**Hand-over after the school district visit**

They want a half-round, wall-hung stainless washfountain where four people wash at once. Factories and stadiums have asked for the same. Plan on 600 a year.

**Use**
- Hands touch nothing. Each user gets their own water, at most 2.2 L/min, and a station that is held on stops within a minute.
- Water at about 40 °C, mixed to ASSE 1070.
- Spray outlets at least 25 mm above the rim (backflow rule).
- The bowl floor falls at least 2 degrees, so no water stands.

**Size and strength**
- At most 1,200 mm wide, 750 mm out from the wall and 45 kg dry, for two fitters.
- Rim no higher than 865 mm. Knee space 685 mm high, reaching 200 mm in from the rim (accessibility rules). At least 300 mm clear above the floor for mopping.
- People lean on it: 1,100 N on the rim without lasting set, and 400 N on the front of the top.

**Building side, fixed**
- Hot and cold 1/2 in pipe ends, 521 mm above the floor, 51 and 127 mm right of centre, at 2.4 to 8.6 bar.
- Waste tube 1 1/2 in (38.1 mm).
- Ground-fault 110 V outlet, 160 mm left of centre and 555 mm high. No mains voltage in our own wiring.

**Life on site**
- Wet rooms at 5 to 50 °C, cleaned daily, with bored teenagers. Ordinary tools must not open it.
- A plumber services everything with the fixture on the wall, and can shut the water off there.
- A hidden leak must show itself.

We are a normal washroom-fixture maker: presswork, machining, fabrication and finishing in house, with outside suppliers for castings, plastics, composites, rubber, springs, electrical goods and plumbing fittings.

# The design

**Room for four people and their knees**

A rim of 533.5 mm radius gives each user π × 533.5 / 4 = 419 mm of edge. With a 121 mm deep backsplash behind it, the fixture is 1,067 mm wide and projects 654.5 mm.

The knee rule settles what may stand under the bowl. A pedestal of 257 mm radius, with its panel and screw heads, stays about 271 mm behind the rim. It is still wide enough inside for a 325 mm row of valves.

**Leaning on the rim**

1,100 N at the front of the rim acts 647 mm from the wall, a moment of 711 N·m. If the 229 mm backsplash alone carried it, the wall would see 711 / 0.229 = 3.1 kN of pull and push. A pedestal welded under the bowl, with a frame against the wall, lengthens the couple to about 0.58 m and cuts the force to 1.2 kN.

So two 3 mm Z-clips take the weight and the pull at the top, and a 3 mm wall frame takes the push below. The clips' 20 degree wedge draws the rear lip in from up to 8 mm off the wall. A 3 mm gusset inside each backsplash corner takes the pull of the rim's end.

The bowl is 2 mm 304 sheet. Backsplash, pedestal, panel and head shell are 1.5 mm; making them 2 mm as well would add a third to their weight, against the two-man limit.

**Valves below, sensors above**

The valves could sit in the head, close to the sprays. A valve stands 79 mm from foot to tip, and the head has only 56 mm over its deck. The row would have to stand further forward, behind the sprays, and its leaks would drip into the bowl, where they are easily missed. In the pedestal they fit behind a curved panel, and a leak runs out through the floor's weep holes where it is seen. The price is four longer tubes. Each rises through the backsplash to its spray.

The head holds four infrared sensors behind oval windows, each above its spray base. D-shaped holes keep the 45 degree outlets aimed down. Two weep holes drain the head into the bowl.

**Opening 8.6 bar with a small coil**

A direct-acting valve with even a 3 mm seat needs 0.86 × 7.07 = 6.1 N to lift. That asks for a large coil at each station. A pilot valve lifts only a rubber bumper off a lip 1.1 mm across: 0.86 × 0.95 = 0.8 N, plus about 0.55 N of spring. Line pressure then raises the diaphragm off its 7 mm seat.

The 0.9 mm pilot has (0.9 / 0.6)² = 2.25 times the area of the bleed, so the room above the diaphragm empties faster than it fills. The armature moves 2 mm and the diaphragm 1.5 mm. Each 6 W coil has its own rectifier and runs from 24 V AC.

**One mixer, one gallery**

Four mixers would need eight supply hoses. All four stations together draw 4 × 1.9 = 7.6 L/min, which is 2.5 m/s in an 8 mm hose, so one thermostatic mixer serves them all.

Its blend enters a checkstop, a spring-loaded check valve that a screwdriver can also hold shut. The checkstop uses the same moulded base as the four valves, so one mould makes all five. Couplings join the bases at 64 mm pitch into a gallery, with a plug at each end. Every port has an O-ring and a wire clip, and can be undone without turning its neighbours.

**Making it at 600 a year**

- **Bowl:** its ogee curves two ways, so rolled strip can't make it. It is drawn as a closed pan with a sloped addendum behind the wall edge, then trimmed, and the drain is pierced. That asks for one thickness, generous radii and no undercut.
- **Other sheet pieces:** laser cut and, where they aren't flat, folded or rolled, with screw holes clear of the folds. Only the domed strainer is pressed. The two floors, the ribs and the backsplash's corners leave a 0.2 mm gap for their welds. Weldments are passivated before any plastic goes in.
- **Cover:** 12.7 mm mineral-filled acrylic, routed from sheet without a mould.
- **Valve bases and caps:** 3,000 and 2,400 a year justify injection moulds in glass-filled polypropylene, with draft and slides for the ports. Couplings, elbows, plugs and pilot discs are moulded acetal.
- **Diaphragms and bumpers:** compression-moulded EPDM.
- **Drain body, spray bases, armatures, guide tubes, stem and poppet:** turned.
- **Valve bracket:** hot-bent ABS sheet.

**Bought parts**

Sensors with a 30 s timer, coils, a 40 VA plug-in transformer, the mixer, supply stops, screens, hoses, tubes, connectors, 1.9 L/min spray inserts, security screws and clip nuts.

**Order of assembly**

1. Weld the body and the head, and passivate both.
2. Join the moulded bases into a row, build the valves and the checkstop on them, screw the row to its bracket and leak test it.
3. Pass the row through the pedestal's opening, about 400 × 215 mm, then fit the mixer and the terminal plate.
4. Fit sprays and sensors in the head.
5. Hang the body on its clips, anchor the frame, fit the drain and fill the groove round its flange with sealant, lay the head's sealant and screw down the head.
6. Connect stops, hoses, tubes and wires; close with cover and panel.

**Check against the brief**

The model that follows still lacks the stronger rim ends, the sloped patch at the drain and the head's drip tray called for below. All three hold up its release.

- **Width 1,200, projection 750 mm:** met, 1,067 and 654.5 mm.
- **Rim 865 mm, 300 mm clear below:** met as drawn when hung with the pedestal 337 mm up; the rim is then at 864 mm. That leaves 1 mm for making and hanging, so the hanging height must drop by the tolerance of both, still to be worked out. The clearance below has 37 mm to give.
- **Knee space:** met, about 785 mm high at 200 mm in from the rim.
- **45 kg:** met by estimate at about 40 kg; to be weighed.
- **1,100 N on the rim:** narrowly missed by estimate. A small spot where the rim ends on the backsplash yields and keeps under 0.1 mm of set. To keep the bowl's form, a doubler must be welded under each end of the rim, at a little extra weight. Its size has to be worked out so that nothing yields, and a load test must confirm it.
- **400 N on the top:** to be tested. Over the cover's front edge it tips the head about the backsplash's and puts 400 × 225.5 × 104 / 23,200 = 404 N on each rear head screw, only about 20 MPa in a 1/4-20. What that pull does to the backsplash's 1.5 mm top round the clip nuts has to be worked out first.
- **Floor fall 2 degrees:** met at 4 degrees or more outside 52 mm from the bowl's centre. Missed on the small level patch beside the drain, where a film of water can stay. The bowl's press tool must give this patch at least 2 degrees of fall into the drain, which then sits slightly lower. How the patch runs into the ogee without a flatter crease, at one thickness of sheet, has to be worked out. Sealant, which the model leaves out, fills the groove round the drain's flange.
- **Outlets 25 mm above the rim:** met, about 43 mm at the lowest edge of the insert.
- **2.2 L/min, one-minute stop, 40 °C:** met by the bought parts' ratings, except that 40 °C is still open for a single user: 1.9 L/min, 30 s, and 35 to 43 °C to ASSE 1070. Not yet shown is that the mixer holds 40 °C for a single user; its lowest rated flow must be no more than 1.9 L/min.
- **Touch-free, own water:** met, with one sensor and one valve each.
- **2.4 to 8.6 bar:** to be tested. The hot coil at 90% voltage pulls an estimated 1.8 N against 1.4 N needed, so the margin is thin, and the tolerances of spring and pilot lip must be reckoned into it before release. Also to be worked out are the pressure left to lift the diaphragms at 2.4 bar, and the creep of the polypropylene bases and caps under 8.6 bar.
- **Building connections:** met. The frame's opening, about 457 to 679 mm above the floor, leaves the pipe ends at 521 mm and the outlet at 555 mm free. The stops fit the pipe ends, the drain's 38.6 mm bore takes the waste tube, and the transformer plugs into the outlet.
- **No mains in our wiring:** met, 24 V AC after the transformer.
- **5 to 50 °C, wet, cleaned daily:** to be tested as a whole. The buyer must be asked which cleaners are used, since chlorine bleach can pit 304.
- **Ordinary tools:** met, security screws on panel and cover.
- **Service on the wall:** met through panel and cover. The checkstop shuts off only the valves; work on the mixer needs both supply stops.
- **Leaks show:** met in the pedestal, whose weep holes drip on to the floor. Missed in the head, whose weep holes drip into the bowl, where a small leak is easily overlooked. A sloped drip tray under the head's tube connectors must lead it back through the tubes' openings in the backsplash, down to the pedestal floor. Its shape has to be worked out: the side connectors stand outside the openings' 280 mm width, the openings' sill lies only 7 mm below the spray nuts, and the water must miss the coils, the terminals and, above all, the transformer in its mains outlet on its way down.

One more weak spot is the 3 mm plastic valve bracket. Its tapping screws carry the gallery's end thrust, 0.86 × 230 = 198 N, until the clips take up their play. The row must be pulled out until its clips bear before it is screwed down, for which the bracket's pilot holes must be respaced from 64 to about 64.8 mm pitch, or the screws' lasting hold in ABS at 50 °C must be proved by calculation.

design.py (build123d, millimetres) builds the pieces and their assembly, and ends with product, the parts list, where each made piece names the folder of its shop programs. Part 1 of 2:

FILE: design.py
"""Semicircular stainless steel washfountain: four infrared stations, wall hung."""
from math import acos, cos, degrees, radians, sin, tan

from build123d import *


# Heights are from the pedestal's underside, which hangs 337 above the floor of the room.

# Sheet
T, SEAM = 1.5, 0.2  # thickness; gap of a welded seam
FOLD_R, SOFT_R = 1.5, 3.5  # inside radii of hidden folds and of folds that show

# Backsplash: its front lies on y = 0 and holds the axis of the bowl
WIDTH, WALL_Y = 1067, 121
SPLASH_TOP, SPLASH_H = 609, 229
SPLASH_Z = SPLASH_TOP - SPLASH_H
LIP = 25  # return flanges at the wall
PASS_X, PASS_BACK, PASS_DROP, PASS_R = 140, 102, 40, 6  # openings for the tubes
PASS_LOW_X, PASS_FRONT = 118, 50  # the lower one drips behind the coils and beside the transformer
GROMMET_X, GROMMET_Y, GROMMET_D, GROMMET_HOLE = -195, 63, 54, 44.5  # 2 1/8 in grommets for the wires
RIB_CORNER, GUSSET, GUSSET_T = 6, 70, 3
Z_CLIP_X, Z_CLIP_L, Z_CLIP_H, Z_CLIP_T, Z_CLIP_PITCH = 406, 140, 62, 3, 102
Z_CLIP_ANGLE = 20  # the wedge that catches the lip up to 8 off the wall and draws it in

# Bowl and drain
BOWL_T, RIM_Z, RIM_R, SKIRT = 2, 527, 8, 11
OGEE = [(24, 45), (190, -41), (145, 42), (66, -41.3)]  # radius and turn of each arc, from the rim inward
FLAT_R = 52
RIM_LAP = 3  # the rim's ends follow the backsplash's corners, to close the seam
DRAIN_Y, DIMPLE_R, DIMPLE_SLOPE = -46, 31, 25
DRAIN_D, DRAIN_PITCH = 47.6, 2.209  # 1-1/2 NPSM class 2A, for a slip nut
DRAIN_BORE, DRAIN_CONE = 38.6, (42.5, 4)  # slip joint for 1 1/2 in (38.1) waste tube, and the seat of its washer
DRAIN_L, DRAIN_HOLE, DRAIN_RUNOUT, DRAIN_CHAMFER = 45, 48.5, 5, 1.5
WASHER_D, GASKET_BORE, GASKET_T, GASKET_SET = 60, 47.2, 3, 2.4  # the gasket grips the plain shank
STRAINER_D, STRAINER_TOP, STRAINER_H, STRAINER_EDGE, STRAINER_T = 57, 38, 10.5, 5.3, 1.2
STRAINER_GAP, STRAINER_HOLE, STRAINER_PITCH = (20, 3.5), 5, 7.3

# Pedestal and access panel
PEDESTAL_R = 257
PANEL_Z, PANEL_H, PANEL_ANGLE, PANEL_CORNER = 62, 266, 57, 3
ROW_EDGE, ROW_ANGLE, SIDE_ANGLE, SIDE_PITCH = 12.5, 43, 54.3, 165  # screws of the panel
FRAME_T, FRAME_W, ANCHOR_X, ANCHOR_D, ANCHOR_SLOT = 3, 38, 230, 11, 18
FRAME_SILL = 118  # lifts the lower anchors over the valves, in line with the panel's opening
WEEP_D, WEEP_R, HEAD_WEEPS = 6, 230, [(-100, -30), (100, -30)]  # weep holes
SCREW_D, SCREW_PITCH, SCREW_HOLE = 6.35, 1.27, 7.5  # 1/4-20 security screws
CLIP_T, CLIP_REACH, CLIP_HOLE = 0.7, 13, 9.5  # clip nuts: strip, edge to hole, hole under them
STUD_D, STUD_PITCH, STUD_HOLE = 4, 0.7, 7  # M4 weld studs

# Head and cover; a plan is half the width, the nose, and the angles of the side and front facets
HEAD_PLAN, COVER_PLAN = (286, -207, 10, 8), (298.5, -225.5, 10, 7)
KINK_Y, HEAD_R, COVER_R = 83, 52, 76
HEAD_Z, HEAD_TOP = 558, 668
DECK_Z, DECK_T = SPLASH_TOP + CLIP_T, 2  # the head's floor
HEAD_SCREW_X, HEAD_SCREW_Y, HEAD_SCREW_PITCH, CLIP_WINDOW = 245, 66, 76, 18
COVER_T, COVER_EASE, COVER_SINK, SINK_ANGLE, TRAY_INSET = 12.7, 2, 13.5, 82, 0.5
COVER_SCREWS = [(-255, 12), (255, 12)]
PILLAR_L, TRAY_PIN_INSET = 44.5, 3.3
BED_X, BED_W, BED_EDGE = 267, 10, 4  # sealant between head and backsplash

# Stations
STATION_FRONT, STATION_SIDE = 138, 102  # along each facet from the corner
SPRAY_Z, WINDOW_Z, WINDOW = 590, 634, (32, 21)
SENSOR, SENSOR_DEPTH, SENSOR_STUDS, EAR_T, SENSOR_PLUG = (44, 28), 20, 62, 3, 14
LENS, FOAM_T, FOAM_SET, FOAM_R = (WINDOW[0] - 0.6, WINDOW[1] - 0.6), 1.5, 1, 2  # the lens and its gasket
DOME_R, FLANK_R, CROWN_R = 19, 28, 16.5
OUTLET_RISE, OUTLET_ANGLE, OUTLET_AT = 5, 45, 13
SHANK_D, SHANK_PITCH, SHANK_L, SHANK_FLAT, SHANK_RUNOUT, SHANK_PLAY = 22.2, 1.27, 14, 10, 2, 0.25  # 7/8-20
SPRAY_D, SPRAY_PITCH, SPRAY_TAP, SPRAY_DRILL, SPRAY_DEPTH, SPRAY_WAY = 20.64, 0.941, 6, 19.7, 7.5, 10  # 13/16-27 spray insert
BSP_D, BSP_PITCH, BSP_TAP, BSP_DRILL = 13.16, 1.337, 12, 11.8  # G1/4 ports

# Valve base, from the crossing of its ports
VALVE_PITCH, VALVE_Y = 64, 23
BASE_TOP, BASE_FOOT, CHAMBER_R, WALL, DRAFT = 16, -12, 13.5, 3, 0.8
BOSS_PITCH, BOSS_R, INSERT_D, INSERT_L, BOSS_CORE = 36, 5.2, 5, 8, 4.3
FOOT_AT, FOOT_FROM, FOOT_END, FOOT_W, FOOT_SLOT, FOOT_PILOT = (20, 30), 26, 36, 11, 5.2, 3.8
SEAT_D, SEAT_OUT, DUCT_D = 7, 11.5, 6.5
SOCKET_R, SOCKET_END, SOCKET_BORE, SOCKET_STEP, NOSE_BORE, NOSE_END = 11, 31.5, 17.1, 20, 14.5, 17
NOSE_D, NOSE_TIP, LAND_D, LAND_AT, SPIGOT_BORE = 14.2, 17.5, 16.8, 22.5, 10  # the nose carries an O-ring 015
GROOVE_D, GROOVE_AT, GROOVE_W, SLOT_FLOOR = 13.8, 26.4, 2, 6
WIRE_D, WIRE_BEND, WIRE_WRAP, WIRE_FLARE, WIRE_TIP = 1.6, 3.2, 22, 50, 3.5
ELBOW_AT, ELBOW_R, ELBOW_TOP = 43, 9.5, 22
ELBOW_CORE = (5.5, 5.9, 28)  # its cored bore: radii and depth
PLUG_R, PLUG_T = 10, 2
BRACKET_T, BRACKET_H, BRACKET_TOP, BRACKET_W, BRACKET_L = 3, 16, 116, 164, 314
BRACKET_STUDS = (270, 144)

# Solenoid valve, from the top of its base
PAD_T, PAD_R, ROLL_R, WEB_T, BEAD_R, BEAD_SET = 2.5, 10.5, 1, 0.8, 15.6, 2
DISC_R, DISC_T, DISC_STOPS, NECK_D, HOOK, HOOK_T = 9, 2, 6.3, 5, 0.7, 0.7
PILOT_HOLE, PILOT_LIP, BLEED_HOLE, BLEED_AT, PEG_D = 0.9, 0.1, 0.6, 7.4, 2.8
DISC_TOP = PAD_T + DISC_T + 1
LIFT, STROKE = 1.5, 2
FLANGE, FLANGE_T, RECESS_R, CAP_H, CAP_NECK = 46, 4.5, 16.2, 13.5, 9.5
RIBS, RIB_T, RIB_FROM, RIB_TO = 8, 2.5, 14, 23.5  # on the flanges of cap and bonnet
ROOF_Z = DISC_TOP + LIFT
ARMATURE_D, ARMATURE_L, BUMPER_D, BUMPER_H, BUMPER_T = 7, 24, 6.2, 4, 1.5
KNOB_D, KNOB_NECK, KNOB_TOP = 4, 3.2, 2.8  # the bumper buttons on to it
SPRING_D, SPRING_WIRE, SPRING_L, SPRING_FREE, SPRING_BORE = 3.2, 0.3, 13, 16, 3.6
CONE_D, CONE_ANGLE, POLE_D, POLE_TOP, TIGHT = 6.2, 60, 7, 37.5, 0.05  # the armature closes on the pole piece's cone
CONE_DEPTH = (CONE_D - SPRING_BORE) / 2 / tan(radians(CONE_ANGLE / 2))
POLE_Z = DISC_TOP + ARMATURE_L + STROKE - CONE_DEPTH
GUIDE_D, GUIDE_BORE, GUIDE_COLLAR, GUIDE_TIP, COIL_H = 9, 7.3, (13.5, 1.5), 12, 28
GUIDE_PLAY, GLAND_D, GLAND_H = 0.1, 11.3, 2.1  # for an O-ring 9 x 1.5 on the guide tube
M8_D, M8_PITCH, M8_RUNOUT, EDGE = 8, 1.25, 2, 0.5

# Checkstop, from the top of its base
POPPET_D, POPPET_TIP, POPPET_TOP, POPPET_PIN, POPPET_PIN_L, BARB = 14, -2, 6, 3.4, 7, 0.5
SEAT_WASHER_D, SEAT_WASHER_BORE, SEAT_WASHER_T, STEM_TRAVEL = 13, 3.2, 2, 2.5
STEM_D, STEM_HEAD, STEM_L, STEM_GROOVE, STEM_SLOT = 11.8, 12, 36, (9.6, 7, 2), (1.2, 2)
STEM_Z = POPPET_TOP + STEM_TRAVEL
BONNET_H, BONNET_BORE, BONNET_ROOM, BONNET_SEAL, BONNET_DRILL = 40, 12, 11, 1.55, 6.8
BONNET_FOOT = (17, 8)  # radius and height of the cone that bridges the O-ring's groove
NECK_Z = STEM_Z + STEM_HEAD + M8_RUNOUT + 1  # the bonnet's thread begins clear of the stem's run-out

# Plumbing and wiring
TUBE_D, TUBE_BORE, TUBE_BEND, TUBE_STOP = 9.5, 6.4, 45, 6  # 3/8 in tube
PIPE_D, PIPE_PITCH, PIPE_GRIP = 21.3, 1.814, 11  # 1/2 in pipe thread
SUPPLY_X, SUPPLY_Z, STOP_AT, STOP_LEG, STOP_BORE = (51, 127), 184, 36, 34, 12
SCREEN_D, SCREEN_T, SCREEN_SET = 18.5, 2, 1.7  # screen washer of a 1/2 in swivel nut
HOSE_L, HOSE_TOP, HOSE_RUN = 152, 290, 86
MIXER_ARM, MIXER_LEG, MIXER_TURN = 38, 56, -65
CLAMP_D, CLAMP_R, CLAMP_W, CLAMP_HOLE, CLAMP_END, CLAMP_LEGS, CLAMP_DROP = 22, 13.8, 15, 22, 29.5, 2.2, 33.5  # P-clip on the mixing valve's leg
STAY_T, STAY_H, STAY_L, STAY_FOOT = 3, 20, 95.5, 40  # its bracket
PLATE_X, PLATE_W, PLATE_H, PLATE_FLANGE, PLATE_SCREWS = -66, 100, 62, 26, 76
BLOCK_DROP, BLOCK_STUDS, POLE_PITCH = 38, 44, 12
TIE_Y, TIE_Z, TIE_LOOP, LEAD_PITCH = 18, 300, 10, 2.1
OUTLET_X, OUTLET_Z = -160, 218  # the building's ground-fault outlet

UP = (Align.CENTER, Align.CENTER, Align.MIN)
DOWN = (Align.CENTER, Align.CENTER, Align.MAX)


def profile(*points):
    """Half section (radius, height) of a round piece."""
    with BuildSketch(Plane.XZ) as section:
        Polygon(*points, align=None)
    return section.sketch


def folded(points, radii, side, t=T):
    """Section of folded sheet; the points follow one of its faces."""
    with BuildSketch() as section:
        with BuildLine():
            FilletPolyline(*points, radius=radii)
            offset(amount=t, side=side)
        make_face()
    return section.sketch


def hexagon(across, height, z=0):
    with BuildPart() as prism:
        with BuildSketch(Plane.XY.offset(z)):
            RegularPolygon(across / 2, 6, major_radius=False)
        extrude(amount=height)
    return prism.part


def facing(origin, normal):
    """Plane on an upright wall, with its y up."""
    return Plane(origin, x_dir=Vector(0, 0, 1).cross(Vector(normal)), z_dir=normal)


def around(angle, z, radius=PEDESTAL_R):
    normal = Vector(sin(radians(angle)), -cos(radians(angle)))
    return facing(normal * radius + (0, 0, z), normal)


def plan(half, nose, side, front):
    """Corners of the head or the cover, from the wall on the left to the wall on the right."""
    side, front = tan(radians(side)), tan(radians(front))
    x = (half - (KINK_Y - nose) * side) / (1 - side * front)
    right = [(x, nose + x * front), (half, KINK_Y), (half, WALL_Y)]
    return [(-x, y) for x, y in right[::-1]] + [(0, nose)] + right


def stations(z):
    """The four faces of the head from left to right."""
    p = [Vector(x, y, z) for x, y in plan(*HEAD_PLAN)]
    facets = [(p[2], p[1], STATION_SIDE, 1), (p[2], p[3], STATION_FRONT, -1), (p[4], p[3], STATION_FRONT, 1), (p[4], p[5], STATION_SIDE, -1)]
    return [facing(a + (b - a).normalized() * d, Vector(0, 0, way).cross(b - a)) for a, b, d, way in facets]


def bowl_line():
    """Wet face of the bowl as radius and height, from the skirt to the axis."""
    with BuildLine() as line:
        edge = PolarLine((WIDTH / 2, RIM_Z - RIM_R - SKIRT), SKIRT, 90)
        for radius, turn in [(RIM_R, 90), *OGEE]:
            edge = JernArc(edge @ 1, edge % 1, radius, turn)
        edge = Line(edge @ 1, edge @ 1 + (edge % 1) * ((FLAT_R - (edge @ 1).X) / (edge % 1).X))
        Line(edge @ 1, (0, (edge @ 1).Y))
    return line.wire()


DIMPLE_Z = bowl_line().bounding_box().min.Y - T  # the drain's flange lies flush with the floor
PANEL_MID = PANEL_Z + PANEL_H / 2
PANEL_NUTS = [around(a, PANEL_MID + s * (PANEL_H / 2 - ROW_EDGE)).location * Rot(Z=90 * s) for s in (-1, 1) for a in (-ROW_ANGLE, 0, ROW_ANGLE)]
PANEL_NUTS += [around(s * SIDE_ANGLE, PANEL_MID + dz / 2).location * Rot(Z=90 - 90 * s) for s in (-1, 1) for dz in (-SIDE_PITCH, SIDE_PITCH)]
HEAD_NUTS = [Pos(x, HEAD_SCREW_Y + s * HEAD_SCREW_PITCH / 2, SPLASH_TOP) * Rot(Z=90 * s) for x in (-HEAD_SCREW_X, HEAD_SCREW_X) for s in (-1, 1)]
PLATE_AT = Pos(PLATE_X, PASS_FRONT, SPLASH_Z - CLIP_T) * Rot(Z=90)
PLATE_NUTS = [PLATE_AT * Pos(-CLIP_REACH, s * PLATE_SCREWS / 2, CLIP_T) * Rot(Y=180) for s in (-1, 1)]
OUTLET = Pos(0, 0, OUTLET_RISE) * Rot(X=OUTLET_ANGLE) * Pos(0, 0, OUTLET_AT)
BOSSES = GridLocations(BOSS_PITCH, BOSS_PITCH, 2, 2).local_locations
FEET = [Rot(Z=a) * Pos(*FOOT_AT) for a in (0, 180)]
PORTS = [Rot(Z=a) * Plane.YZ.location for a in (0, 180, 90)]  # right, left, and the one under the seat


# ---------------------------------------------------------------- body

def bowl_half():
    """As drawn, before its wall edge is trimmed."""
    flare = 6 / tan(radians(DIMPLE_SLOPE))
    with BuildPart() as bowl:
        with BuildSketch(Plane.XZ) as section:
            with BuildLine():
                add(bowl_line())
                offset(amount=BOWL_T, side=Side.LEFT)
            make_face()
        revolve(axis=Axis.Z.reverse(), revolution_arc=180)
        with Locations((0, DRAIN_Y, DIMPLE_Z - BOWL_T)):  # dimple that seats the drain
            under = DIMPLE_R + BOWL_T * tan(radians(DIMPLE_SLOPE / 2))
            Cone(under, under + flare, 6, align=UP)
        with BuildSketch(Plane.XZ):
            with BuildLine():
                add(bowl_line())
                Polyline((0, DIMPLE_Z + T), (0, RIM_Z + T), (WIDTH, RIM_Z + T), bowl_line() @ 0)
            make_face()
        revolve(axis=Axis.Z, mode=Mode.SUBTRACT)
        with Locations((0, DRAIN_Y, DIMPLE_Z)):
            Cone(DIMPLE_R, DIMPLE_R + flare, 6, align=UP, mode=Mode.SUBTRACT)
            Hole(DRAIN_HOLE / 2)
        extrude(bowl.faces().filter_by(Plane.XZ), RIM_LAP, dir=(0, 1, 0))
    return bowl.part


def make_bowl():
    with BuildPart() as bowl:
        add(bowl_half())
        with BuildSketch():
            RectangleRounded(WIDTH, WALL_Y, SOFT_R + T, align=(Align.CENTER, Align.MIN))
        extrude(amount=SPLASH_TOP, mode=Mode.SUBTRACT)
    return bowl.part


def make_backsplash():
    r, w = SOFT_R + T, WIDTH / 2
    upright = Plane.YZ * folded([(WALL_Y, SPLASH_TOP - LIP), (WALL_Y, SPLASH_TOP), (0, SPLASH_TOP), (0, SPLASH_Z), (WALL_Y, SPLASH_Z), (WALL_Y, SPLASH_Z + LIP)],
                                [FOLD_R + T, r, r, FOLD_R + T], Side.LEFT)
    level = Pos(Z=SPLASH_Z + SPLASH_H / 2) * folded([(-w, WALL_Y), (-w, 0), (w, 0), (w, WALL_Y)], r, Side.LEFT)
    with BuildPart() as box:
        for section, half in ((upright, w), (level, SPLASH_H / 2)):
            extrude(section, half - r, both=True)
            extrude(split(section, Plane.ZX.offset(r), mode=Mode.PRIVATE), half - T - SEAM, both=True)  # the flanges meet in welded corners
        with Locations((0, PASS_BACK, SPLASH_TOP - PASS_DROP)):
            Box(2 * PASS_X, WALL_Y, 2 * PASS_DROP, align=(Align.CENTER, Align.MAX, Align.MIN), mode=Mode.SUBTRACT)
        with BuildSketch(Plane.XY.offset(SPLASH_Z)), Locations((0, (PASS_FRONT + PASS_BACK) / 2)):
            RectangleRounded(2 * PASS_LOW_X, PASS_BACK - PASS_FRONT, PASS_R)
        extrude(amount=T, mode=Mode.SUBTRACT)
        with BuildSketch(Plane.XY.offset(SPLASH_TOP)), Locations((0, HEAD_SCREW_Y)), GridLocations(2 * HEAD_SCREW_X, 0, 2, 1):  # edges for the clip nuts
            RectangleRounded(CLIP_WINDOW, HEAD_SCREW_PITCH - 2 * CLIP_REACH, T)
        extrude(amount=-T, mode=Mode.SUBTRACT)
        with Locations(*HEAD_NUTS, *PLATE_NUTS):
            Hole(CLIP_HOLE / 2, 2 * T)
        with Locations((GROMMET_X, GROMMET_Y)):
            Hole(GROMMET_HOLE / 2)
    return box.part


def make_backsplash_rib():  # carries the head down to the pedestal
    with BuildPart() as rib:
        with BuildSketch() as outline:
            Rectangle(WALL_Y - 2 * T - SEAM, SPLASH_H - 2 * (T + SEAM), align=(Align.MIN, Align.CENTER))
            chamfer(outline.vertices(), RIB_CORNER)
        extrude(amount=T / 2, both=True)
    return rib.part


def make_rim_gusset():  # inside the backsplash's corner, it takes the pull of the rim's end
    with BuildPart() as gusset:
        with BuildSketch() as outline:
            Polygon((0, 0), (GUSSET, 0), (GUSSET, RIB_CORNER), (RIB_CORNER, GUSSET), (0, GUSSET), align=None)
            fillet(outline.vertices().sort_by_distance((0, 0))[0], SOFT_R + SEAM)
        extrude(amount=GUSSET_T)
    return gusset.part


def sector(radius, angle):
    with BuildSketch() as slice_:
        with BuildLine():
            arc = CenterArc((0, 0), radius, -90 - angle, 2 * angle)
            Polyline(arc @ 0, (0, 0), arc @ 1)
        make_face()
    return slice_.sketch


def pedestal_plan(radius):
    with BuildSketch() as outline:
        Circle(radius)
        Rectangle(2 * radius, 2 * radius, align=(Align.CENTER, Align.MIN))
        split(bisect_by=Plane.XZ.offset(-WALL_Y))
    return outline.sketch


def make_pedestal():
    under = bowl_line().offset_2d(BOWL_T, side=Side.LEFT).intersect(Axis((PEDESTAL_R - T, 0, 0), (0, 1, 0)))
    reach = CLIP_REACH / radians(PEDESTAL_R)
    with BuildPart() as shell:
        with BuildSketch():
            add(pedestal_plan(PEDESTAL_R))
            add(pedestal_plan(PEDESTAL_R - T), mode=Mode.SUBTRACT)
        extrude(amount=min(v.Y for v in under))
        with Locations((0, 0, SPLASH_Z)):  # steps down under the backsplash
            Box(WIDTH, WIDTH, SPLASH_H, align=(Align.CENTER, Align.MIN, Align.MIN), mode=Mode.SUBTRACT)
        extrude(Pos(Z=PANEL_MID) * sector(WIDTH, SIDE_ANGLE - reach), PANEL_H / 2 - ROW_EDGE - CLIP_REACH, both=True, mode=Mode.SUBTRACT)
        with Locations(*PANEL_NUTS):
            Hole(CLIP_HOLE / 2, 2 * T)
    return shell.part


def make_access_panel():
    with BuildPart() as panel:
        with BuildSketch(Plane.XY.offset(PANEL_Z)):
            add(sector(PEDESTAL_R + CLIP_T + T, PANEL_ANGLE))
            Circle(PEDESTAL_R + CLIP_T, mode=Mode.SUBTRACT)
        extrude(amount=PANEL_H)
        fillet(panel.edges().group_by(SortBy.LENGTH)[0], PANEL_CORNER)
        with Locations(*PANEL_NUTS):
            Hole(SCREW_HOLE / 2, 2 * T)
    return panel.part


def make_pedestal_floor():
    with BuildPart() as floor:
        extrude(pedestal_plan(PEDESTAL_R - T - SEAM), T, dir=(0, 0, 1))
        with PolarLocations(WEEP_R, 3, 180, 270):
            Hole(WEEP_D / 2)
    return floor.part


def make_wall_frame():
    w, h, rise = 2 * (PEDESTAL_R - T), SPLASH_Z - T, FRAME_SILL - FRAME_W
    with BuildPart() as frame:
        with BuildSketch():
            Rectangle(w, h)
            with Locations((0, rise / 2)):
                RectangleRounded(w - 2 * FRAME_W, h - 2 * FRAME_W - rise, PASS_R, mode=Mode.SUBTRACT)
                with GridLocations(ANCHOR_X, h - FRAME_W - rise, 3, 2):
                    SlotOverall(ANCHOR_SLOT, ANCHOR_D, rotation=90, mode=Mode.SUBTRACT)
        extrude(amount=FRAME_T)
    return frame.part


def make_wall_clip():
    slope = tan(radians(Z_CLIP_ANGLE))
    knee = T - LIP - T / slope
    with BuildPart() as clip:
        section = folded([(0, -Z_CLIP_H), (0, knee), (knee * slope, 0)], 2 * Z_CLIP_T + 1, Side.LEFT, Z_CLIP_T)
        extrude(Plane.YZ * section, Z_CLIP_L / 2, both=True)
        with Locations(facing((0, 0, (knee - Z_CLIP_H) / 2), (0, -1, 0))), GridLocations(Z_CLIP_PITCH, 0, 2, 1):
            Hole(ANCHOR_D / 2)
    return clip.part

def make_terminal_plate():
    with BuildPart() as plate:
        extrude(Plane.XZ * folded([(-PLATE_FLANGE, 0), (T, 0), (T, -PLATE_H)], FOLD_R + T, Side.RIGHT), PLATE_W / 2, both=True)
        with Locations((-CLIP_REACH, 0)), GridLocations(0, PLATE_SCREWS, 1, 2):
            Hole(SCREW_HOLE / 2)
    return plate.part


def make_mixer_bracket():  # its foot is welded to the pedestal's side
    with BuildPart() as bracket:
        extrude(folded([(-STAY_L, 0), (0, 0), (0, STAY_FOOT)], 2 * STAY_T + 1, Side.LEFT, STAY_T), STAY_H / 2, both=True)
    return bracket.part

# ---------------------------------------------------------------- drain

def make_drain_body():
    with BuildPart() as body:
        Cylinder(STRAINER_D / 2, T, align=UP)
        Cylinder(DRAIN_D / 2, DRAIN_L, align=DOWN)
        chamfer(body.edges().sort_by(Axis.Z)[0], DRAIN_CHAMFER)
        Hole(DRAIN_BORE / 2)
        with Locations((0, 0, -DRAIN_L)):
            Cone(DRAIN_CONE[0] / 2, DRAIN_BORE / 2, DRAIN_CONE[1], align=UP, mode=Mode.SUBTRACT)
    return body.part


def strainer_section():
    points = [(0, STRAINER_H), (STRAINER_TOP / 2, STRAINER_H), (STRAINER_D / 2, STRAINER_EDGE), (STRAINER_D / 2, 0)]
    return Plane.XZ * folded(points, 2 * STRAINER_T, Side.RIGHT, STRAINER_T)


STRAINER_HOLES = [p.position for ring in range(3) for p in PolarLocations(ring * STRAINER_PITCH, max(6 * ring, 1), 15 * ring - 30)]


def make_strainer():
    with BuildPart() as dome:
        revolve(strainer_section(), Axis.Z)
        for turn in (0, 90):  # water from the floor runs in between the four feet
            Box(2 * STRAINER_D, STRAINER_GAP[0], 2 * STRAINER_GAP[1], rotation=(0, 0, turn), mode=Mode.SUBTRACT)
        with Locations(*STRAINER_HOLES):
            Hole(STRAINER_HOLE / 2)
    return dome.part


def make_ring(outside, inside, height):
    """Washers, gaskets, springs and grooves."""
    with BuildPart() as ring:
        Cylinder(outside / 2, height, align=UP)
        Hole(inside / 2)
    return ring.part


def make_drain_gasket():
    return make_ring(WASHER_D, GASKET_BORE, GASKET_T)


def make_drain_washer():
    return make_ring(WASHER_D, DRAIN_HOLE, T)


# ---------------------------------------------------------------- head

def make_head_shell():
    with BuildPart() as shell:
        extrude(Pos(Z=HEAD_Z) * folded(plan(*HEAD_PLAN), [SOFT_R + T, HEAD_R, HEAD_R, HEAD_R, SOFT_R + T], Side.LEFT), HEAD_TOP - HEAD_Z, dir=(0, 0, 1))
        with BuildSketch(Plane.YZ), Locations((-SEAM, SPLASH_TOP)):  # steps over the backsplash and bears on it
            RectangleRounded(2 * WALL_Y, SPLASH_H, SOFT_R + T, align=(Align.MIN, Align.MAX))
        extrude(amount=WIDTH, both=True, mode=Mode.SUBTRACT)
        with BuildSketch(*stations(WINDOW_Z)):
            SlotOverall(*WINDOW)
        extrude(amount=-T, mode=Mode.SUBTRACT)
        with BuildSketch(*stations(SPRAY_Z)):  # D-holes keep the outlets aimed down
            Circle(SHANK_D / 2 + SHANK_PLAY)
            split(bisect_by=Plane.XZ.offset(-SHANK_FLAT - SHANK_PLAY))
        extrude(amount=-T, mode=Mode.SUBTRACT)
    return shell.part


def faceted(corners, radii, inset):
    with BuildSketch() as outline:
        with BuildLine():
            edge = FilletPolyline(*corners, radius=radii)
            Line(corners[0], corners[-1])
        make_face()
        if inset:
            offset(amount=-inset)
    return outline.sketch


def make_head_floor():
    steps = [(HEAD_PLAN[1], HEAD_Z), (-CLIP_T, HEAD_Z), (-CLIP_T, DECK_Z), (WALL_Y, DECK_Z), (WALL_Y, HEAD_TOP)]
    corners = [(x, y + 2 * T * (y == WALL_Y)) for x, y in plan(*HEAD_PLAN)]
    with BuildPart() as floor:
        extrude(Plane.YZ * folded(steps, [2 * DECK_T, SOFT_R + T + CLIP_T, 2 * DECK_T], Side.LEFT, DECK_T), WIDTH / 2, both=True)
        extrude(faceted(corners, [SOFT_R + T, HEAD_R, HEAD_R, HEAD_R, SOFT_R + T], T + SEAM), HEAD_TOP, dir=(0, 0, 1), mode=Mode.INTERSECT)
        with Locations((0, PASS_BACK, SPLASH_TOP - PASS_DROP)):
            Box(2 * PASS_X, WALL_Y, 2 * PASS_DROP, align=(Align.CENTER, Align.MAX, Align.MIN), mode=Mode.SUBTRACT)
        with Locations(*HEAD_NUTS):
            Hole(SCREW_HOLE / 2, 2 * T)
        with Locations((GROMMET_X, GROMMET_Y)):
            Hole(GROMMET_D / 2 + T)
        with Locations(*HEAD_WEEPS):  # they drip into the bowl
            Hole(WEEP_D / 2)
    return floor.part


def make_head_sealant():  # a closed bead round the openings and clip nuts
    low, back = HEAD_Z + 2 * DECK_T, WALL_Y - 2 * DECK_T
    with BuildPart() as bead:
        extrude(Plane.YZ * folded([(0, low), (0, SPLASH_TOP), (back, SPLASH_TOP)], SOFT_R + T, Side.LEFT, CLIP_T), BED_X, both=True)
        with Locations((0, back - BED_EDGE, low + BED_EDGE)):
            Box(2 * (BED_X - BED_W), WALL_Y, SPLASH_H, align=(Align.CENTER, Align.MAX, Align.MIN), mode=Mode.SUBTRACT)
    return bead.part


def make_sensor_gasket():
    with BuildPart() as gasket:
        with BuildSketch():
            RectangleRounded(*SENSOR, FOAM_R)
            SlotOverall(*LENS, mode=Mode.SUBTRACT)
        extrude(amount=FOAM_T)
    return gasket.part


def cover_plan(inset=0):
    return faceted(plan(*COVER_PLAN), [HEAD_R, COVER_R, HEAD_R, COVER_R, HEAD_R], inset)


def make_spacer_tray():
    with BuildPart() as tray:
        extrude(cover_plan(TRAY_INSET), T, dir=(0, 0, 1))
        with Locations(*COVER_SCREWS):
            Hole(SCREW_HOLE / 2)
    return tray.part


def make_cover():
    with BuildPart() as cover:
        extrude(cover_plan(), COVER_T, dir=(0, 0, 1))
        fillet(cover.edges().group_by(Axis.Z)[-1], COVER_EASE)
        with Locations(*[(x, y, COVER_T) for x, y in COVER_SCREWS]):
            CounterSinkHole(SCREW_HOLE / 2, COVER_SINK / 2, counter_sink_angle=SINK_ANGLE)
    return cover.part


def dome_line():
    turn = degrees(acos((FLANK_R - DOME_R) / (FLANK_R - CROWN_R)))
    with BuildLine() as line:
        flank = JernArc((DOME_R, 0), (0, 1), FLANK_R, turn)
        JernArc(flank @ 1, flank % 1, CROWN_R, 90 - turn)
    return line.wire()


def make_spray_base():
    with BuildPart() as base:
        with BuildSketch(Plane.XZ):
            with BuildLine():
                add(dome := dome_line())
                Polyline(dome @ 1, (0, -SHANK_L), (SHANK_D / 2 - 1, -SHANK_L), (SHANK_D / 2, 1 - SHANK_L), (SHANK_D / 2, 0), dome @ 0)
            make_face()
        revolve(axis=Axis.Z)
        split(bisect_by=Plane(OUTLET), keep=Keep.BOTTOM)
        with Locations((0, SHANK_FLAT, 0)):
            Box(SHANK_D, SHANK_D, SHANK_L, align=(Align.CENTER, Align.MIN, Align.MAX), mode=Mode.SUBTRACT)
        with Locations(Pos(Z=-SHANK_L) * Rot(X=180)):
            CounterBoreHole(BSP_DRILL / 2, BSP_D / 2, BSP_TAP, SHANK_L + OUTLET_RISE)
        with Locations(OUTLET):
            CounterBoreHole(SPRAY_DRILL / 2, SPRAY_D / 2, SPRAY_TAP, SPRAY_DEPTH)
            Cylinder(SPRAY_WAY / 2, OUTLET_AT, align=DOWN, mode=Mode.SUBTRACT)
    return base.part


# ---------------------------------------------------------------- valves and manifold

def make_valve_bracket():
    a, b = BRACKET_TOP / 2, BRACKET_W / 2
    hat = folded([(-b, BRACKET_T), (-a, BRACKET_T), (-a, BRACKET_H), (a, BRACKET_H), (a, BRACKET_T), (b, BRACKET_T)],
                 [BRACKET_T, 2 * BRACKET_T, 2 * BRACKET_T, BRACKET_T], Side.RIGHT, BRACKET_T)
    with BuildPart() as bracket:
        extrude(Plane.YZ * hat, BRACKET_L / 2, both=True)
        with GridLocations(*BRACKET_STUDS, 2, 2):
            Hole(STUD_HOLE / 2)
        with GridLocations(VALVE_PITCH, 0, 5, 1), Locations(*FEET):
            Hole(FOOT_PILOT / 2)
    return bracket.part


def port_core(to_seat):
    """Bore of a port along its own axis: lead-in, seat of the O-ring, pilot of the nose, and the way on, which narrows to the duct."""
    bore, pilot, duct = SOCKET_BORE / 2, NOSE_BORE / 2, DUCT_D / 2
    way = [(pilot, NOSE_END), (SPIGOT_BORE / 2, NOSE_END), (duct, CHAMBER_R + 1), (duct - 0.2, 0), (0, 0)] if to_seat else [(pilot - 0.1, CHAMBER_R - WALL), (0, CHAMBER_R - WALL)]
    with BuildPart() as core:
        revolve(profile((0, SOCKET_END), (bore + 0.6, SOCKET_END), (bore + 0.1, SOCKET_END - 1.5), (bore, SOCKET_STEP), (pilot, SOCKET_STEP), *way), Axis.Z)
    return core.part


def drafted(outline, top, bottom):
    """Both ways from the parting."""
    with BuildPart() as body:
        extrude(outline, top, dir=(0, 0, 1), taper=DRAFT)
        extrude(outline, -bottom, dir=(0, 0, -1), taper=DRAFT)
    return body.part


def make_valve_base():
    floor, duct = BASE_FOOT + WALL, DUCT_D / 2 + 2.2
    lean = (BASE_TOP - floor) * tan(radians(DRAFT))
    with BuildSketch() as outline:
        Circle(CHAMBER_R + WALL + lean)
        for turn in (45, -45):  # ribs to the bosses
            Rectangle(BOSS_PITCH * 2 ** 0.5, WALL, rotation=turn)
        with Locations(*BOSSES):
            Circle(BOSS_R)
    with BuildSketch() as feet:  # slotted, and screwed down from above
        with Locations(*FEET), Locations((0, FOOT_END - FOOT_AT[1])):
            SlotCenterToCenter(2 * (FOOT_END - FOOT_FROM), FOOT_W, rotation=90)
            SlotCenterToCenter(2 * (FOOT_END - FOOT_FROM), FOOT_SLOT, rotation=90, mode=Mode.SUBTRACT)
        Rectangle(2 * FOOT_END, 2 * FOOT_END, mode=Mode.INTERSECT)
    with BuildPart() as base:
        add(drafted(outline.sketch, BASE_TOP, BASE_FOOT))
        extrude(feet.sketch, -BASE_FOOT, dir=(0, 0, -1), taper=DRAFT)
        with Locations(*PORTS):
            Cylinder(SOCKET_R, SOCKET_END, align=UP)
        revolve(profile((SEAT_OUT / 2, BASE_TOP), (CHAMBER_R, BASE_TOP), (CHAMBER_R - lean, floor), (SEAT_OUT / 2 + lean, floor)), Axis.Z, mode=Mode.SUBTRACT)  # gallery
        with BuildSketch(Plane.XZ):  # duct from under the seat, across the gallery
            Circle(duct)
            Polygon((-duct, 0), (-duct - lean / 2, floor), (duct + lean / 2, floor), (duct, 0), align=None)
        extrude(amount=-CHAMBER_R - 1)
        with Locations((0, 0, BASE_TOP)):
            Cone(SEAT_D / 2 - lean, SEAT_D / 2, BASE_TOP + DUCT_D / 2, align=DOWN, mode=Mode.SUBTRACT)
        with BuildSketch(Plane.XY.offset(BASE_FOOT)):  # cored under the duct
            SlotCenterPoint((0, CHAMBER_R / 2 - 1.5), (0, 0), DUCT_D)
        extrude(amount=2 * WALL, taper=2 * DRAFT, mode=Mode.SUBTRACT)
        for port in PORTS:
            add(port * port_core(port is PORTS[2]), mode=Mode.SUBTRACT)
            with Locations(port * Pos(Z=GROOVE_AT)), GridLocations(SLOT_FLOOR + SOCKET_R + EDGE, 0, 2, 1):  # slots for the wire clip
                Box(SOCKET_R + EDGE - SLOT_FLOOR, 3 * SOCKET_R, GROOVE_W, mode=Mode.SUBTRACT)
        with Locations(*BOSSES):  # cored through; an insert is moulded in above
            Cone(BOSS_CORE / 2, BOSS_CORE / 2 - lean / 2, -BASE_FOOT, align=DOWN, mode=Mode.SUBTRACT)
            Cone(1.9, 2.05, BASE_TOP, align=UP, mode=Mode.SUBTRACT)
            with Locations((0, 0, BASE_TOP)):
                Hole(INSERT_D / 2, INSERT_L)
    return base.part


def spigot(end):
    """Outside of what plugs into a port, along the port's axis."""
    a, b = GROOVE_AT - GROOVE_W / 2, GROOVE_AT + GROOVE_W / 2
    return profile((0, NOSE_TIP), (NOSE_D / 2 - 0.5, NOSE_TIP), (NOSE_D / 2, NOSE_TIP + 1), (NOSE_D / 2, LAND_AT), (LAND_D / 2, LAND_AT), (LAND_D / 2, a),
                   (GROOVE_D / 2, a), (GROOVE_D / 2, b), (LAND_D / 2, b), (LAND_D / 2, end), (0, end))


def spigot_bore(end):
    return profile((0, NOSE_TIP), (SPIGOT_BORE / 2, NOSE_TIP), (SPIGOT_BORE / 2 - (end - NOSE_TIP) * tan(radians(DRAFT)), end), (0, end))


def make_coupling():
    with BuildPart() as coupling:
        revolve(spigot(VALVE_PITCH / 2), Axis.Z)
        revolve(spigot_bore(VALVE_PITCH / 2), Axis.Z, mode=Mode.SUBTRACT)
        mirror(about=Plane.XY.offset(VALVE_PITCH / 2))
    return coupling.part


def make_end_plug():
    z = VALVE_PITCH / 2
    with BuildPart() as plug:
        revolve(spigot(z), Axis.Z)
        revolve(profile((0, z), (PLUG_R, z), (PLUG_R, z + PLUG_T), (0, z + PLUG_T + 0.5)), Axis.Z)
        revolve(spigot_bore(SOCKET_END), Axis.Z, mode=Mode.SUBTRACT)
    return plug.part


def make_elbow():
    """Its foot stands on the bracket, so that it can't swivel."""
    with BuildSketch() as outline, Locations((0, ELBOW_AT)):
        Circle(ELBOW_R)
    with BuildPart() as elbow:
        add(drafted(outline.sketch, ELBOW_TOP, BASE_FOOT))
        revolve(PORTS[2] * spigot(ELBOW_AT), Axis.Y)
        revolve(PORTS[2] * spigot_bore(ELBOW_AT), Axis.Y, mode=Mode.SUBTRACT)
        with Locations((0, ELBOW_AT, ELBOW_TOP)):
            Cone(*ELBOW_CORE, align=DOWN, mode=Mode.SUBTRACT)
            Hole(BSP_D / 2, BSP_TAP)
        with Locations((0, ELBOW_AT, BASE_FOOT)):  # cored foot
            Cone(ELBOW_R - WALL, ELBOW_R - WALL - 0.1, WALL, align=UP, mode=Mode.SUBTRACT)
    return elbow.part


CLIP_HALF, CLIP_TOP = (GROOVE_D + WIRE_D) / 2, SOCKET_R + WIRE_D / 2


def clip_line():
    with BuildLine() as line:
        FilletPolyline((0, CLIP_TOP), (CLIP_HALF, CLIP_TOP), (CLIP_HALF, 0), radius=WIRE_BEND)
        wrap = JernArc((CLIP_HALF, 0), (0, -1), CLIP_HALF, -WIRE_WRAP)  # past the middle, so it snaps on
        flare = JernArc(wrap @ 1, wrap % 1, WIRE_BEND, WIRE_FLARE)
        PolarLine(flare @ 1, WIRE_TIP, direction=flare % 1)
    return line.wire()


def make_port_clip():
    with BuildPart() as clip:
        with BuildSketch(Plane.YZ), Locations((CLIP_TOP, 0)):
            Circle(WIRE_D / 2)
        sweep(path=clip_line())
        mirror(about=Plane.YZ)
    return clip.part


def make_diaphragm():
    with BuildPart() as diaphragm:
        with BuildSketch(Plane.XZ):
            with Locations((PAD_R + ROLL_R, 0)):  # the fold that rolls as it lifts
                Circle(ROLL_R + WEB_T)
                Circle(ROLL_R, mode=Mode.SUBTRACT)
            split(bisect_by=Plane.XZ)
            Rectangle(BEAD_R, PAD_T, align=Align.MIN)
            with Locations((PAD_R + ROLL_R, 0)):
                Rectangle(2 * ROLL_R, PAD_T, align=(Align.CENTER, Align.MIN), mode=Mode.SUBTRACT)
            with Locations((PAD_R, PAD_T + DISC_T)):  # the lip that hooks over the disc
                Rectangle(1, DISC_T, align=Align.MAX)
                Rectangle(PAD_R - DISC_R + HOOK, HOOK_T, align=(Align.MAX, Align.MIN))
        revolve(axis=Axis.Z)
        Hole(NECK_D / 2 - 0.15)
        with Locations((BLEED_AT, 0)):
            Hole(PEG_D / 2 - 0.1)
    return diaphragm.part


def make_pilot_disc():
    top, neck, lip = PAD_T + DISC_T, NECK_D / 2, PILOT_HOLE / 2 + PILOT_LIP
    with BuildPart() as disc:
        revolve(profile((0, -3), (neck - 0.8, -3), (neck, 0), (neck, PAD_T), (DISC_R, PAD_T), (DISC_R, top),
                        (lip + 1, top), (lip, DISC_TOP), (0, DISC_TOP)), Axis.Z)
        with Locations((0, 0, top)), PolarLocations(DISC_STOPS, 3, 60):  # stops that keep the room above it open
            Cylinder(1, DISC_TOP - top, align=UP)
        Hole(PILOT_HOLE / 2)
        with Locations((BLEED_AT, 0)):
            Cylinder(PEG_D / 2, PAD_T, align=UP)
            Hole(BLEED_HOLE / 2)
    return disc.part


def make_armature():
    with BuildPart() as armature:
        with Locations((0, 0, BUMPER_H)):
            Cylinder(ARMATURE_D / 2, ARMATURE_L - BUMPER_H, align=UP)
        chamfer(armature.edges().sort_by(Axis.Z)[0], EDGE)
        revolve(profile((0, BUMPER_T), (KNOB_D / 2 - EDGE, BUMPER_T), (KNOB_D / 2, BUMPER_T + EDGE), (KNOB_D / 2, KNOB_TOP),
                        (KNOB_NECK / 2, KNOB_TOP), (KNOB_NECK / 2, BUMPER_H), (0, BUMPER_H)), Axis.Z)
        with Locations((0, 0, ARMATURE_L)):
            CounterSinkHole(SPRING_BORE / 2, CONE_D / 2, SPRING_L - STROKE + CONE_DEPTH, CONE_ANGLE)
    return armature.part


POLE_R, POLE_L = (POLE_D + TIGHT) / 2, POLE_TOP - POLE_Z
POLE_CONE = (POLE_R - SPRING_BORE / 2) / tan(radians(CONE_ANGLE / 2))


def make_pole_piece():  # knurled, and pressed into the closed end of the guide tube
    with BuildPart() as pole:
        revolve(profile((0, 0), (SPRING_BORE / 2, 0), (POLE_R, POLE_CONE), (POLE_R, POLE_L - EDGE), (POLE_R - EDGE, POLE_L), (0, POLE_L)), Axis.Z)
    return pole.part


def make_bumper():
    with BuildPart() as bumper:
        Cylinder(BUMPER_D / 2, BUMPER_H, align=UP)
        add(make_armature(), mode=Mode.SUBTRACT)
    return bumper.part


def make_seat_washer():
    return make_ring(SEAT_WASHER_D, SEAT_WASHER_BORE, SEAT_WASHER_T)


GUIDE_END, GUIDE_SHOULDER = DISC_TOP + ARMATURE_L + STROKE + EDGE, CAP_H + COIL_H - 2.5


def make_guide_tube():
    collar, thick = GUIDE_COLLAR
    tip = GUIDE_SHOULDER + GUIDE_TIP
    with BuildPart() as tube:
        revolve(profile((0, ROOF_Z), (GUIDE_D / 2, ROOF_Z), (GUIDE_D / 2, GUIDE_SHOULDER), (M8_D / 2, GUIDE_SHOULDER), (M8_D / 2, tip - 1), (M8_D / 2 - 1, tip), (0, tip)), Axis.Z)
        with Locations((0, 0, ROOF_Z)):  # knurled against turning; the water and the coil nut draw it up into the cap
            Cylinder(collar / 2, thick, align=UP)
        Cylinder(GUIDE_BORE / 2, GUIDE_END, align=UP, mode=Mode.SUBTRACT)
        Cylinder(POLE_D / 2, POLE_TOP, align=UP, mode=Mode.SUBTRACT)
    return tube.part


def valve_flange(top):
    """Its ribs fall from that height, and carry the pressure out to the screws."""
    with BuildPart() as flange:
        with BuildSketch():
            RectangleRounded(FLANGE, FLANGE, (FLANGE - BOSS_PITCH) / 2)
        extrude(amount=FLANGE_T, taper=2 * DRAFT)
        with BuildSketch(Plane.XY.offset(1)), PolarLocations(RIB_TO, RIBS, 180 / RIBS):
            Rectangle(RIB_TO - RIB_FROM + 2, RIB_T, align=(Align.MAX, Align.CENTER))
        extrude(amount=top - 1, taper=DRAFT)
        revolve(profile((RIB_FROM, top), (RIB_TO, FLANGE_T + 1), (FLANGE, FLANGE_T + 1), (FLANGE, top + 1), (RIB_FROM, top + 1)), Axis.Z, mode=Mode.SUBTRACT)
        with Locations(*BOSSES):
            Hole(2.25)
    return flange.part

def make_valve_cap():
    r, roof, (collar, thick) = CHAMBER_R + WALL, ROOF_Z + WALL, GUIDE_COLLAR
    with BuildPart() as cap:
        add(valve_flange(roof))
        revolve(profile((0, 1), (r + 0.9, 1), (r + 0.7, FLANGE_T), (r - 1.5, roof), (CAP_NECK + 0.2, roof), (CAP_NECK, CAP_H), (0, CAP_H)), Axis.Z)
        revolve(profile((0, 0), (RECESS_R, 0), (RECESS_R, BEAD_SET), (CHAMBER_R, BEAD_SET), (CHAMBER_R - 1.5, ROOF_Z), (0, ROOF_Z)), Axis.Z, mode=Mode.SUBTRACT)
        with Locations((0, 0, ROOF_Z)):  # seats of the guide tube's collar and of its O-ring
            Cylinder((collar - TIGHT) / 2, thick, align=UP, mode=Mode.SUBTRACT)
            with Locations(Pos(Z=thick) * Rot(X=180)):
                CounterSinkHole(GLAND_D / 2, GLAND_D / 2 + 0.2, GLAND_H, CONE_ANGLE)
        Hole(GUIDE_D / 2 + GUIDE_PLAY)
    return cap.part


def make_checkstop_bonnet():
    room, head, r, (foot, foot_h) = STEM_Z + 1, STEM_Z + STEM_HEAD, BONNET_BORE / 2, BONNET_FOOT
    with BuildPart() as bonnet:
        add(valve_flange(room + WALL))
        revolve(profile((0, 1), (foot, 1), (foot, FLANGE_T), (BONNET_ROOM + WALL + 0.1, foot_h), (BONNET_ROOM + WALL, room + WALL), (r + WALL + 0.2, room + WALL), (r + WALL, head + 1),
                        (M8_D / 2 + WALL + 0.5, head + WALL), (M8_D / 2 + WALL + 0.2, BONNET_H), (0, BONNET_H)), Axis.Z)
        Cylinder(RECESS_R, BONNET_SEAL, align=UP, mode=Mode.SUBTRACT)  # groove of the O-ring
        with Locations((0, 0, BONNET_SEAL)):  # register in the gallery
            Cylinder(CHAMBER_R - 0.15, WALL, align=DOWN)
        revolve(profile((0, -WALL), (BONNET_ROOM + 0.2, -WALL), (BONNET_ROOM, room), (r + 0.5, room), (r + 0.11, room + 1), (r, head),
                        (M8_D / 2 + 0.3, head), (M8_D / 2 + 0.2, NECK_Z), (0, NECK_Z)), Axis.Z, mode=Mode.SUBTRACT)
        Hole(M8_D / 2)
    return bonnet.part


STEM_BORE = POPPET_PIN_L + SPRING_L - STEM_TRAVEL


def make_checkstop_stem():
    groove, at, wide = STEM_GROOVE
    with BuildPart() as stem:
        revolve(profile((0, 0), (STEM_D / 2, 0), (STEM_D / 2, at), (groove / 2, at), (groove / 2, at + wide), (STEM_D / 2, at + wide), (STEM_D / 2, STEM_HEAD - EDGE),
                        (STEM_D / 2 - EDGE, STEM_HEAD), (M8_D / 2, STEM_HEAD), (M8_D / 2, STEM_L - 1), (M8_D / 2 - 1, STEM_L), (0, STEM_L)), Axis.Z)
        Hole(SPRING_BORE / 2, STEM_BORE)
        with Locations((0, 0, STEM_L)):
            Box(STEM_D, *STEM_SLOT, align=DOWN, mode=Mode.SUBTRACT)
    return stem.part


def make_poppet():
    pin, tip = POPPET_PIN / 2, POPPET_TOP + POPPET_PIN_L
    with BuildPart() as poppet:
        revolve(profile((0, POPPET_TIP), (pin - BARB, POPPET_TIP), (pin + BARB, -EDGE), (pin + BARB, 0), (pin, 0), (pin, SEAT_WASHER_T),
                        (POPPET_D / 2, SEAT_WASHER_T), (POPPET_D / 2, POPPET_TOP), (pin, POPPET_TOP), (pin, tip), (0, tip)), Axis.Z)
    return poppet.part


# ---------------------------------------------------------------- bought parts

def make_screw(d, length, head, height):  # every drive is drawn as a hexagon socket
    with BuildPart() as screw:
        Cylinder(head / 2, height, align=UP)
        fillet(screw.edges().sort_by(Axis.Z)[-1], 0.8 * height)
        Cylinder(d / 2, length, align=DOWN)
        add(hexagon(0.6 * d, height, 0.4 * height), mode=Mode.SUBTRACT)
    return screw.part


def make_cover_screw():
    with BuildPart() as screw:
        Cone(SCREW_D / 2, COVER_SINK / 2, (COVER_SINK - SCREW_D) / 2 / tan(radians(SINK_ANGLE / 2)), align=DOWN)
        Cylinder(SCREW_D / 2, 25.4, align=DOWN)
        add(hexagon(0.6 * SCREW_D, 2, -2), mode=Mode.SUBTRACT)
        Cylinder(0.6, 3, align=DOWN)
    return screw.part


def make_nut(d, across, height, flange=0):
    with BuildPart() as nut:
        add(hexagon(across, height))
        if flange:
            Cylinder(flange / 2, 1, align=UP)
        Hole(d / 2)
    return nut.part


def make_insert():
    with BuildPart() as insert:
        Cylinder(INSERT_D / 2, INSERT_L, align=DOWN)
        Hole(2)
    return insert.part


def make_stud(d, length):
    with BuildPart() as stud:
        Cylinder(d / 2 + 0.75, 1, align=UP)
        Cylinder(d / 2, length, align=UP)
    return stud.part


def make_clip_nut():
    """Slides on to the edge of a sheet whose face is z = 0, along +x."""
    back = -CLIP_REACH - CLIP_T - 1
    with BuildPart() as clip:
        extrude(Plane.XZ * folded([(8, CLIP_T), (back, CLIP_T), (back, -T - CLIP_T), (8, -T - CLIP_T)], CLIP_T + 0.5, Side.LEFT, CLIP_T), 7, both=True)
        with Locations((0, 0, -T)):
            Cylinder(4.5, 6, align=DOWN)
        CounterBoreHole(SCREW_D / 2, SCREW_HOLE / 2, 1)
    return clip.part


def make_o_ring(bore, cord):
    with BuildPart() as ring:
        Torus((bore + cord) / 2, cord / 2)
    return ring.part


def make_spray_insert():
    with BuildPart() as insert:
        Cylinder(11.75, 4, align=UP)
        Cylinder(SPRAY_D / 2, SPRAY_TAP - 1, align=DOWN)
        with Locations((0, 0, -3)):
            Hole(8, 5.5)
        with PolarLocations(6.5, 14):
            Hole(0.9)
    return insert.part


def make_connector():
    with BuildPart() as connector:
        Cylinder(BSP_D / 2, BSP_TAP - 2, align=DOWN)
        add(hexagon(16, 5))
        Cylinder(7, 9, align=UP)
        add(hexagon(18, 15, 9))
        with Locations((0, 0, 24)):
            CounterBoreHole(TUBE_BORE / 2, TUBE_D / 2, 24 - TUBE_STOP)
    return connector.part


def make_sensor():
    with BuildPart() as sensor:
        Box(*SENSOR, SENSOR_DEPTH, align=DOWN)
        with GridLocations(6 * LEAD_PITCH, 0, 2, 1):  # the plugs of its two leads are drawn on its back
            Cylinder(5, SENSOR_DEPTH + SENSOR_PLUG, align=DOWN)
        with BuildSketch():
            RectangleRounded(SENSOR_STUDS + 16, 16, 2)
            with GridLocations(SENSOR_STUDS, 0, 2, 1):
                SlotOverall(9, STUD_HOLE, rotation=90, mode=Mode.SUBTRACT)
        extrude(amount=-EAR_T)
        Box(SENSOR[0] + 1, SENSOR[1], FOAM_SET, align=DOWN, mode=Mode.SUBTRACT)  # the ears set the gasket's squeeze
        with BuildSketch(Plane.XY.offset(-FOAM_SET)):
            SlotOverall(*LENS)
        extrude(amount=FOAM_SET + T)
    return sensor.part


BLADES = [Vector(x, -20, COIL_H + 6) for x in (-5, 5)]


def make_coil():
    with BuildPart() as coil:
        Box(28, 30, COIL_H, align=UP)
        with Locations((0, -17, COIL_H - 2)):
            Box(20, 12, 8, align=DOWN)
        with Locations(*BLADES):
            Box(6.3, 0.8, 10, align=DOWN)
        Hole(GUIDE_D / 2 + GUIDE_PLAY)
    return coil.part


def make_screen():  # the mesh of its thimble is drawn as slots in the rubber
    with BuildPart() as screen:
        Cylinder(SCREEN_D / 2, SCREEN_T, align=UP)
        Cylinder(5.5, 14, align=DOWN)
        Hole(4.5, 13)
        with Locations((0, 0, -7)), PolarLocations(5, 4):
            Box(5, 4, 11, mode=Mode.SUBTRACT)
    return screen.part


def make_supply_stop():  # its quarter-turn cartridge is left out
    with BuildPart() as stop:
        add(hexagon(27, 16))
        Cylinder(12, STOP_AT + 14, align=UP)
        Cylinder(4, STOP_AT + 22, align=UP)
        with Locations((0, 0, STOP_AT + 22)):
            Box(10, 1.2, 4, mode=Mode.SUBTRACT)
        with Locations(Pos(Z=STOP_AT) * Rot(X=-90)):
            Cylinder(PIPE_D / 2, STOP_LEG, align=UP)
            Cylinder(STOP_BORE / 2, STOP_LEG, align=UP, mode=Mode.SUBTRACT)
        with Locations(Rot(X=180)):
            CounterBoreHole(STOP_BORE / 2 + 1, PIPE_D / 2, PIPE_GRIP, STOP_AT + STOP_BORE / 2 + 1)
    return stop.part


def make_pipe_clip():  # its band and its rubber liner are drawn as one
    with BuildPart() as clip:
        with BuildSketch(Plane.XZ):
            Rectangle(CLAMP_END, CLAMP_LEGS, align=Align.MIN)
            with Locations((0, CLAMP_R)):
                Circle(CLAMP_R)
                Circle(CLAMP_D / 2, mode=Mode.SUBTRACT)
        extrude(amount=CLAMP_W / 2, both=True)
        with Locations((CLAMP_HOLE, 0)):
            Hole(3.2, CLAMP_LEGS)
    return clip.part


def make_tube(points, d=TUBE_D, bore=TUBE_BORE, bend=TUBE_BEND):
    with BuildPart() as tube:
        with BuildLine() as path:
            FilletPolyline(*points, radius=bend) if len(points) > 2 else Line(*points)
        with BuildSketch(Plane(points[0], z_dir=points[1] - points[0])):
            Circle(d / 2)
            Circle(bore / 2, mode=Mode.SUBTRACT)
        sweep(path=path.wire())
    return tube.part


def make_hose(points, male=False):
    with BuildPart() as end:
        add(hexagon(25, 16))
        Cylinder(8, 34, align=UP)
        with Locations(Rot(X=180)):
            CounterBoreHole(4, PIPE_D / 2, PIPE_GRIP)
    with BuildPart() as nipple:
        Cylinder(BSP_D / 2, 12, align=UP)
        add(hexagon(17, 6, BSP_TAP - 2))
        Hole(4)
    with BuildPart() as hose:
        add(make_tube(points, 13, 8, 25))
        for a, b, fitting in ((points[0], points[1], nipple if male else end), (points[-1], points[-2], end)):
            with Locations(Plane(a, z_dir=b - a)):
                Cylinder(PIPE_D / 2, PIPE_GRIP, align=UP, mode=Mode.SUBTRACT)
                add(fitting.part)
    return hose.part


def make_mixing_valve():
    with BuildPart() as valve:
        Cylinder(17, 44)
        Cylinder(PIPE_D / 2, MIXER_LEG, align=DOWN)
        Cylinder(CLAMP_D / 2, MIXER_LEG - 14, align=DOWN)
        Cylinder(PIPE_D / 2, 2 * MIXER_ARM, rotation=(90, 0, 0))
        add(hexagon(28, 8, 22))
        add(hexagon(14, 4, 30))  # locknut of the slotted stem
        Cylinder(4, 38, align=UP)
        with Locations((0, 0, 38)):
            Box(10, 1.2, 4, mode=Mode.SUBTRACT)
        Cylinder(5, 2 * MIXER_ARM, rotation=(90, 0, 0), mode=Mode.SUBTRACT)
        Cylinder(4.5, MIXER_LEG, align=DOWN, mode=Mode.SUBTRACT)
    return valve.part


def make_terminal_block():
    with BuildPart() as block:
        Box(BLOCK_STUDS + 14, 24, EAR_T, align=UP)
        Box(2 * POLE_PITCH + 2, 24, 8, align=UP)
        with GridLocations(POLE_PITCH, 0, 3, 1):
            Box(2, 24, 14, align=UP)
        with GridLocations(POLE_PITCH, POLE_PITCH, 2, 2):
            Cylinder(3.5, 11, align=UP)
        with GridLocations(BLOCK_STUDS, 0, 2, 1):
            Hole(STUD_HOLE / 2)
    return block.part


def make_grommet():
    with BuildPart() as grommet:
        Cylinder(GROMMET_D / 2, 11)
        Hole(19)
        fillet(grommet.edges().filter_by(GeomType.CIRCLE), 3)
        add(Pos(Z=-T / 2) * make_ring(2 * GROMMET_D, GROMMET_HOLE, T), mode=Mode.SUBTRACT)
    return grommet.part

def make_cable_tie():
    with BuildPart() as tie:
        Box(25, 25, 4, align=UP)
        with Locations(Pos(Z=TIE_LOOP) * Rot(X=90)):
            Cylinder(6.7, 2.5)
            Hole(5.7, 2)
    return tie.part
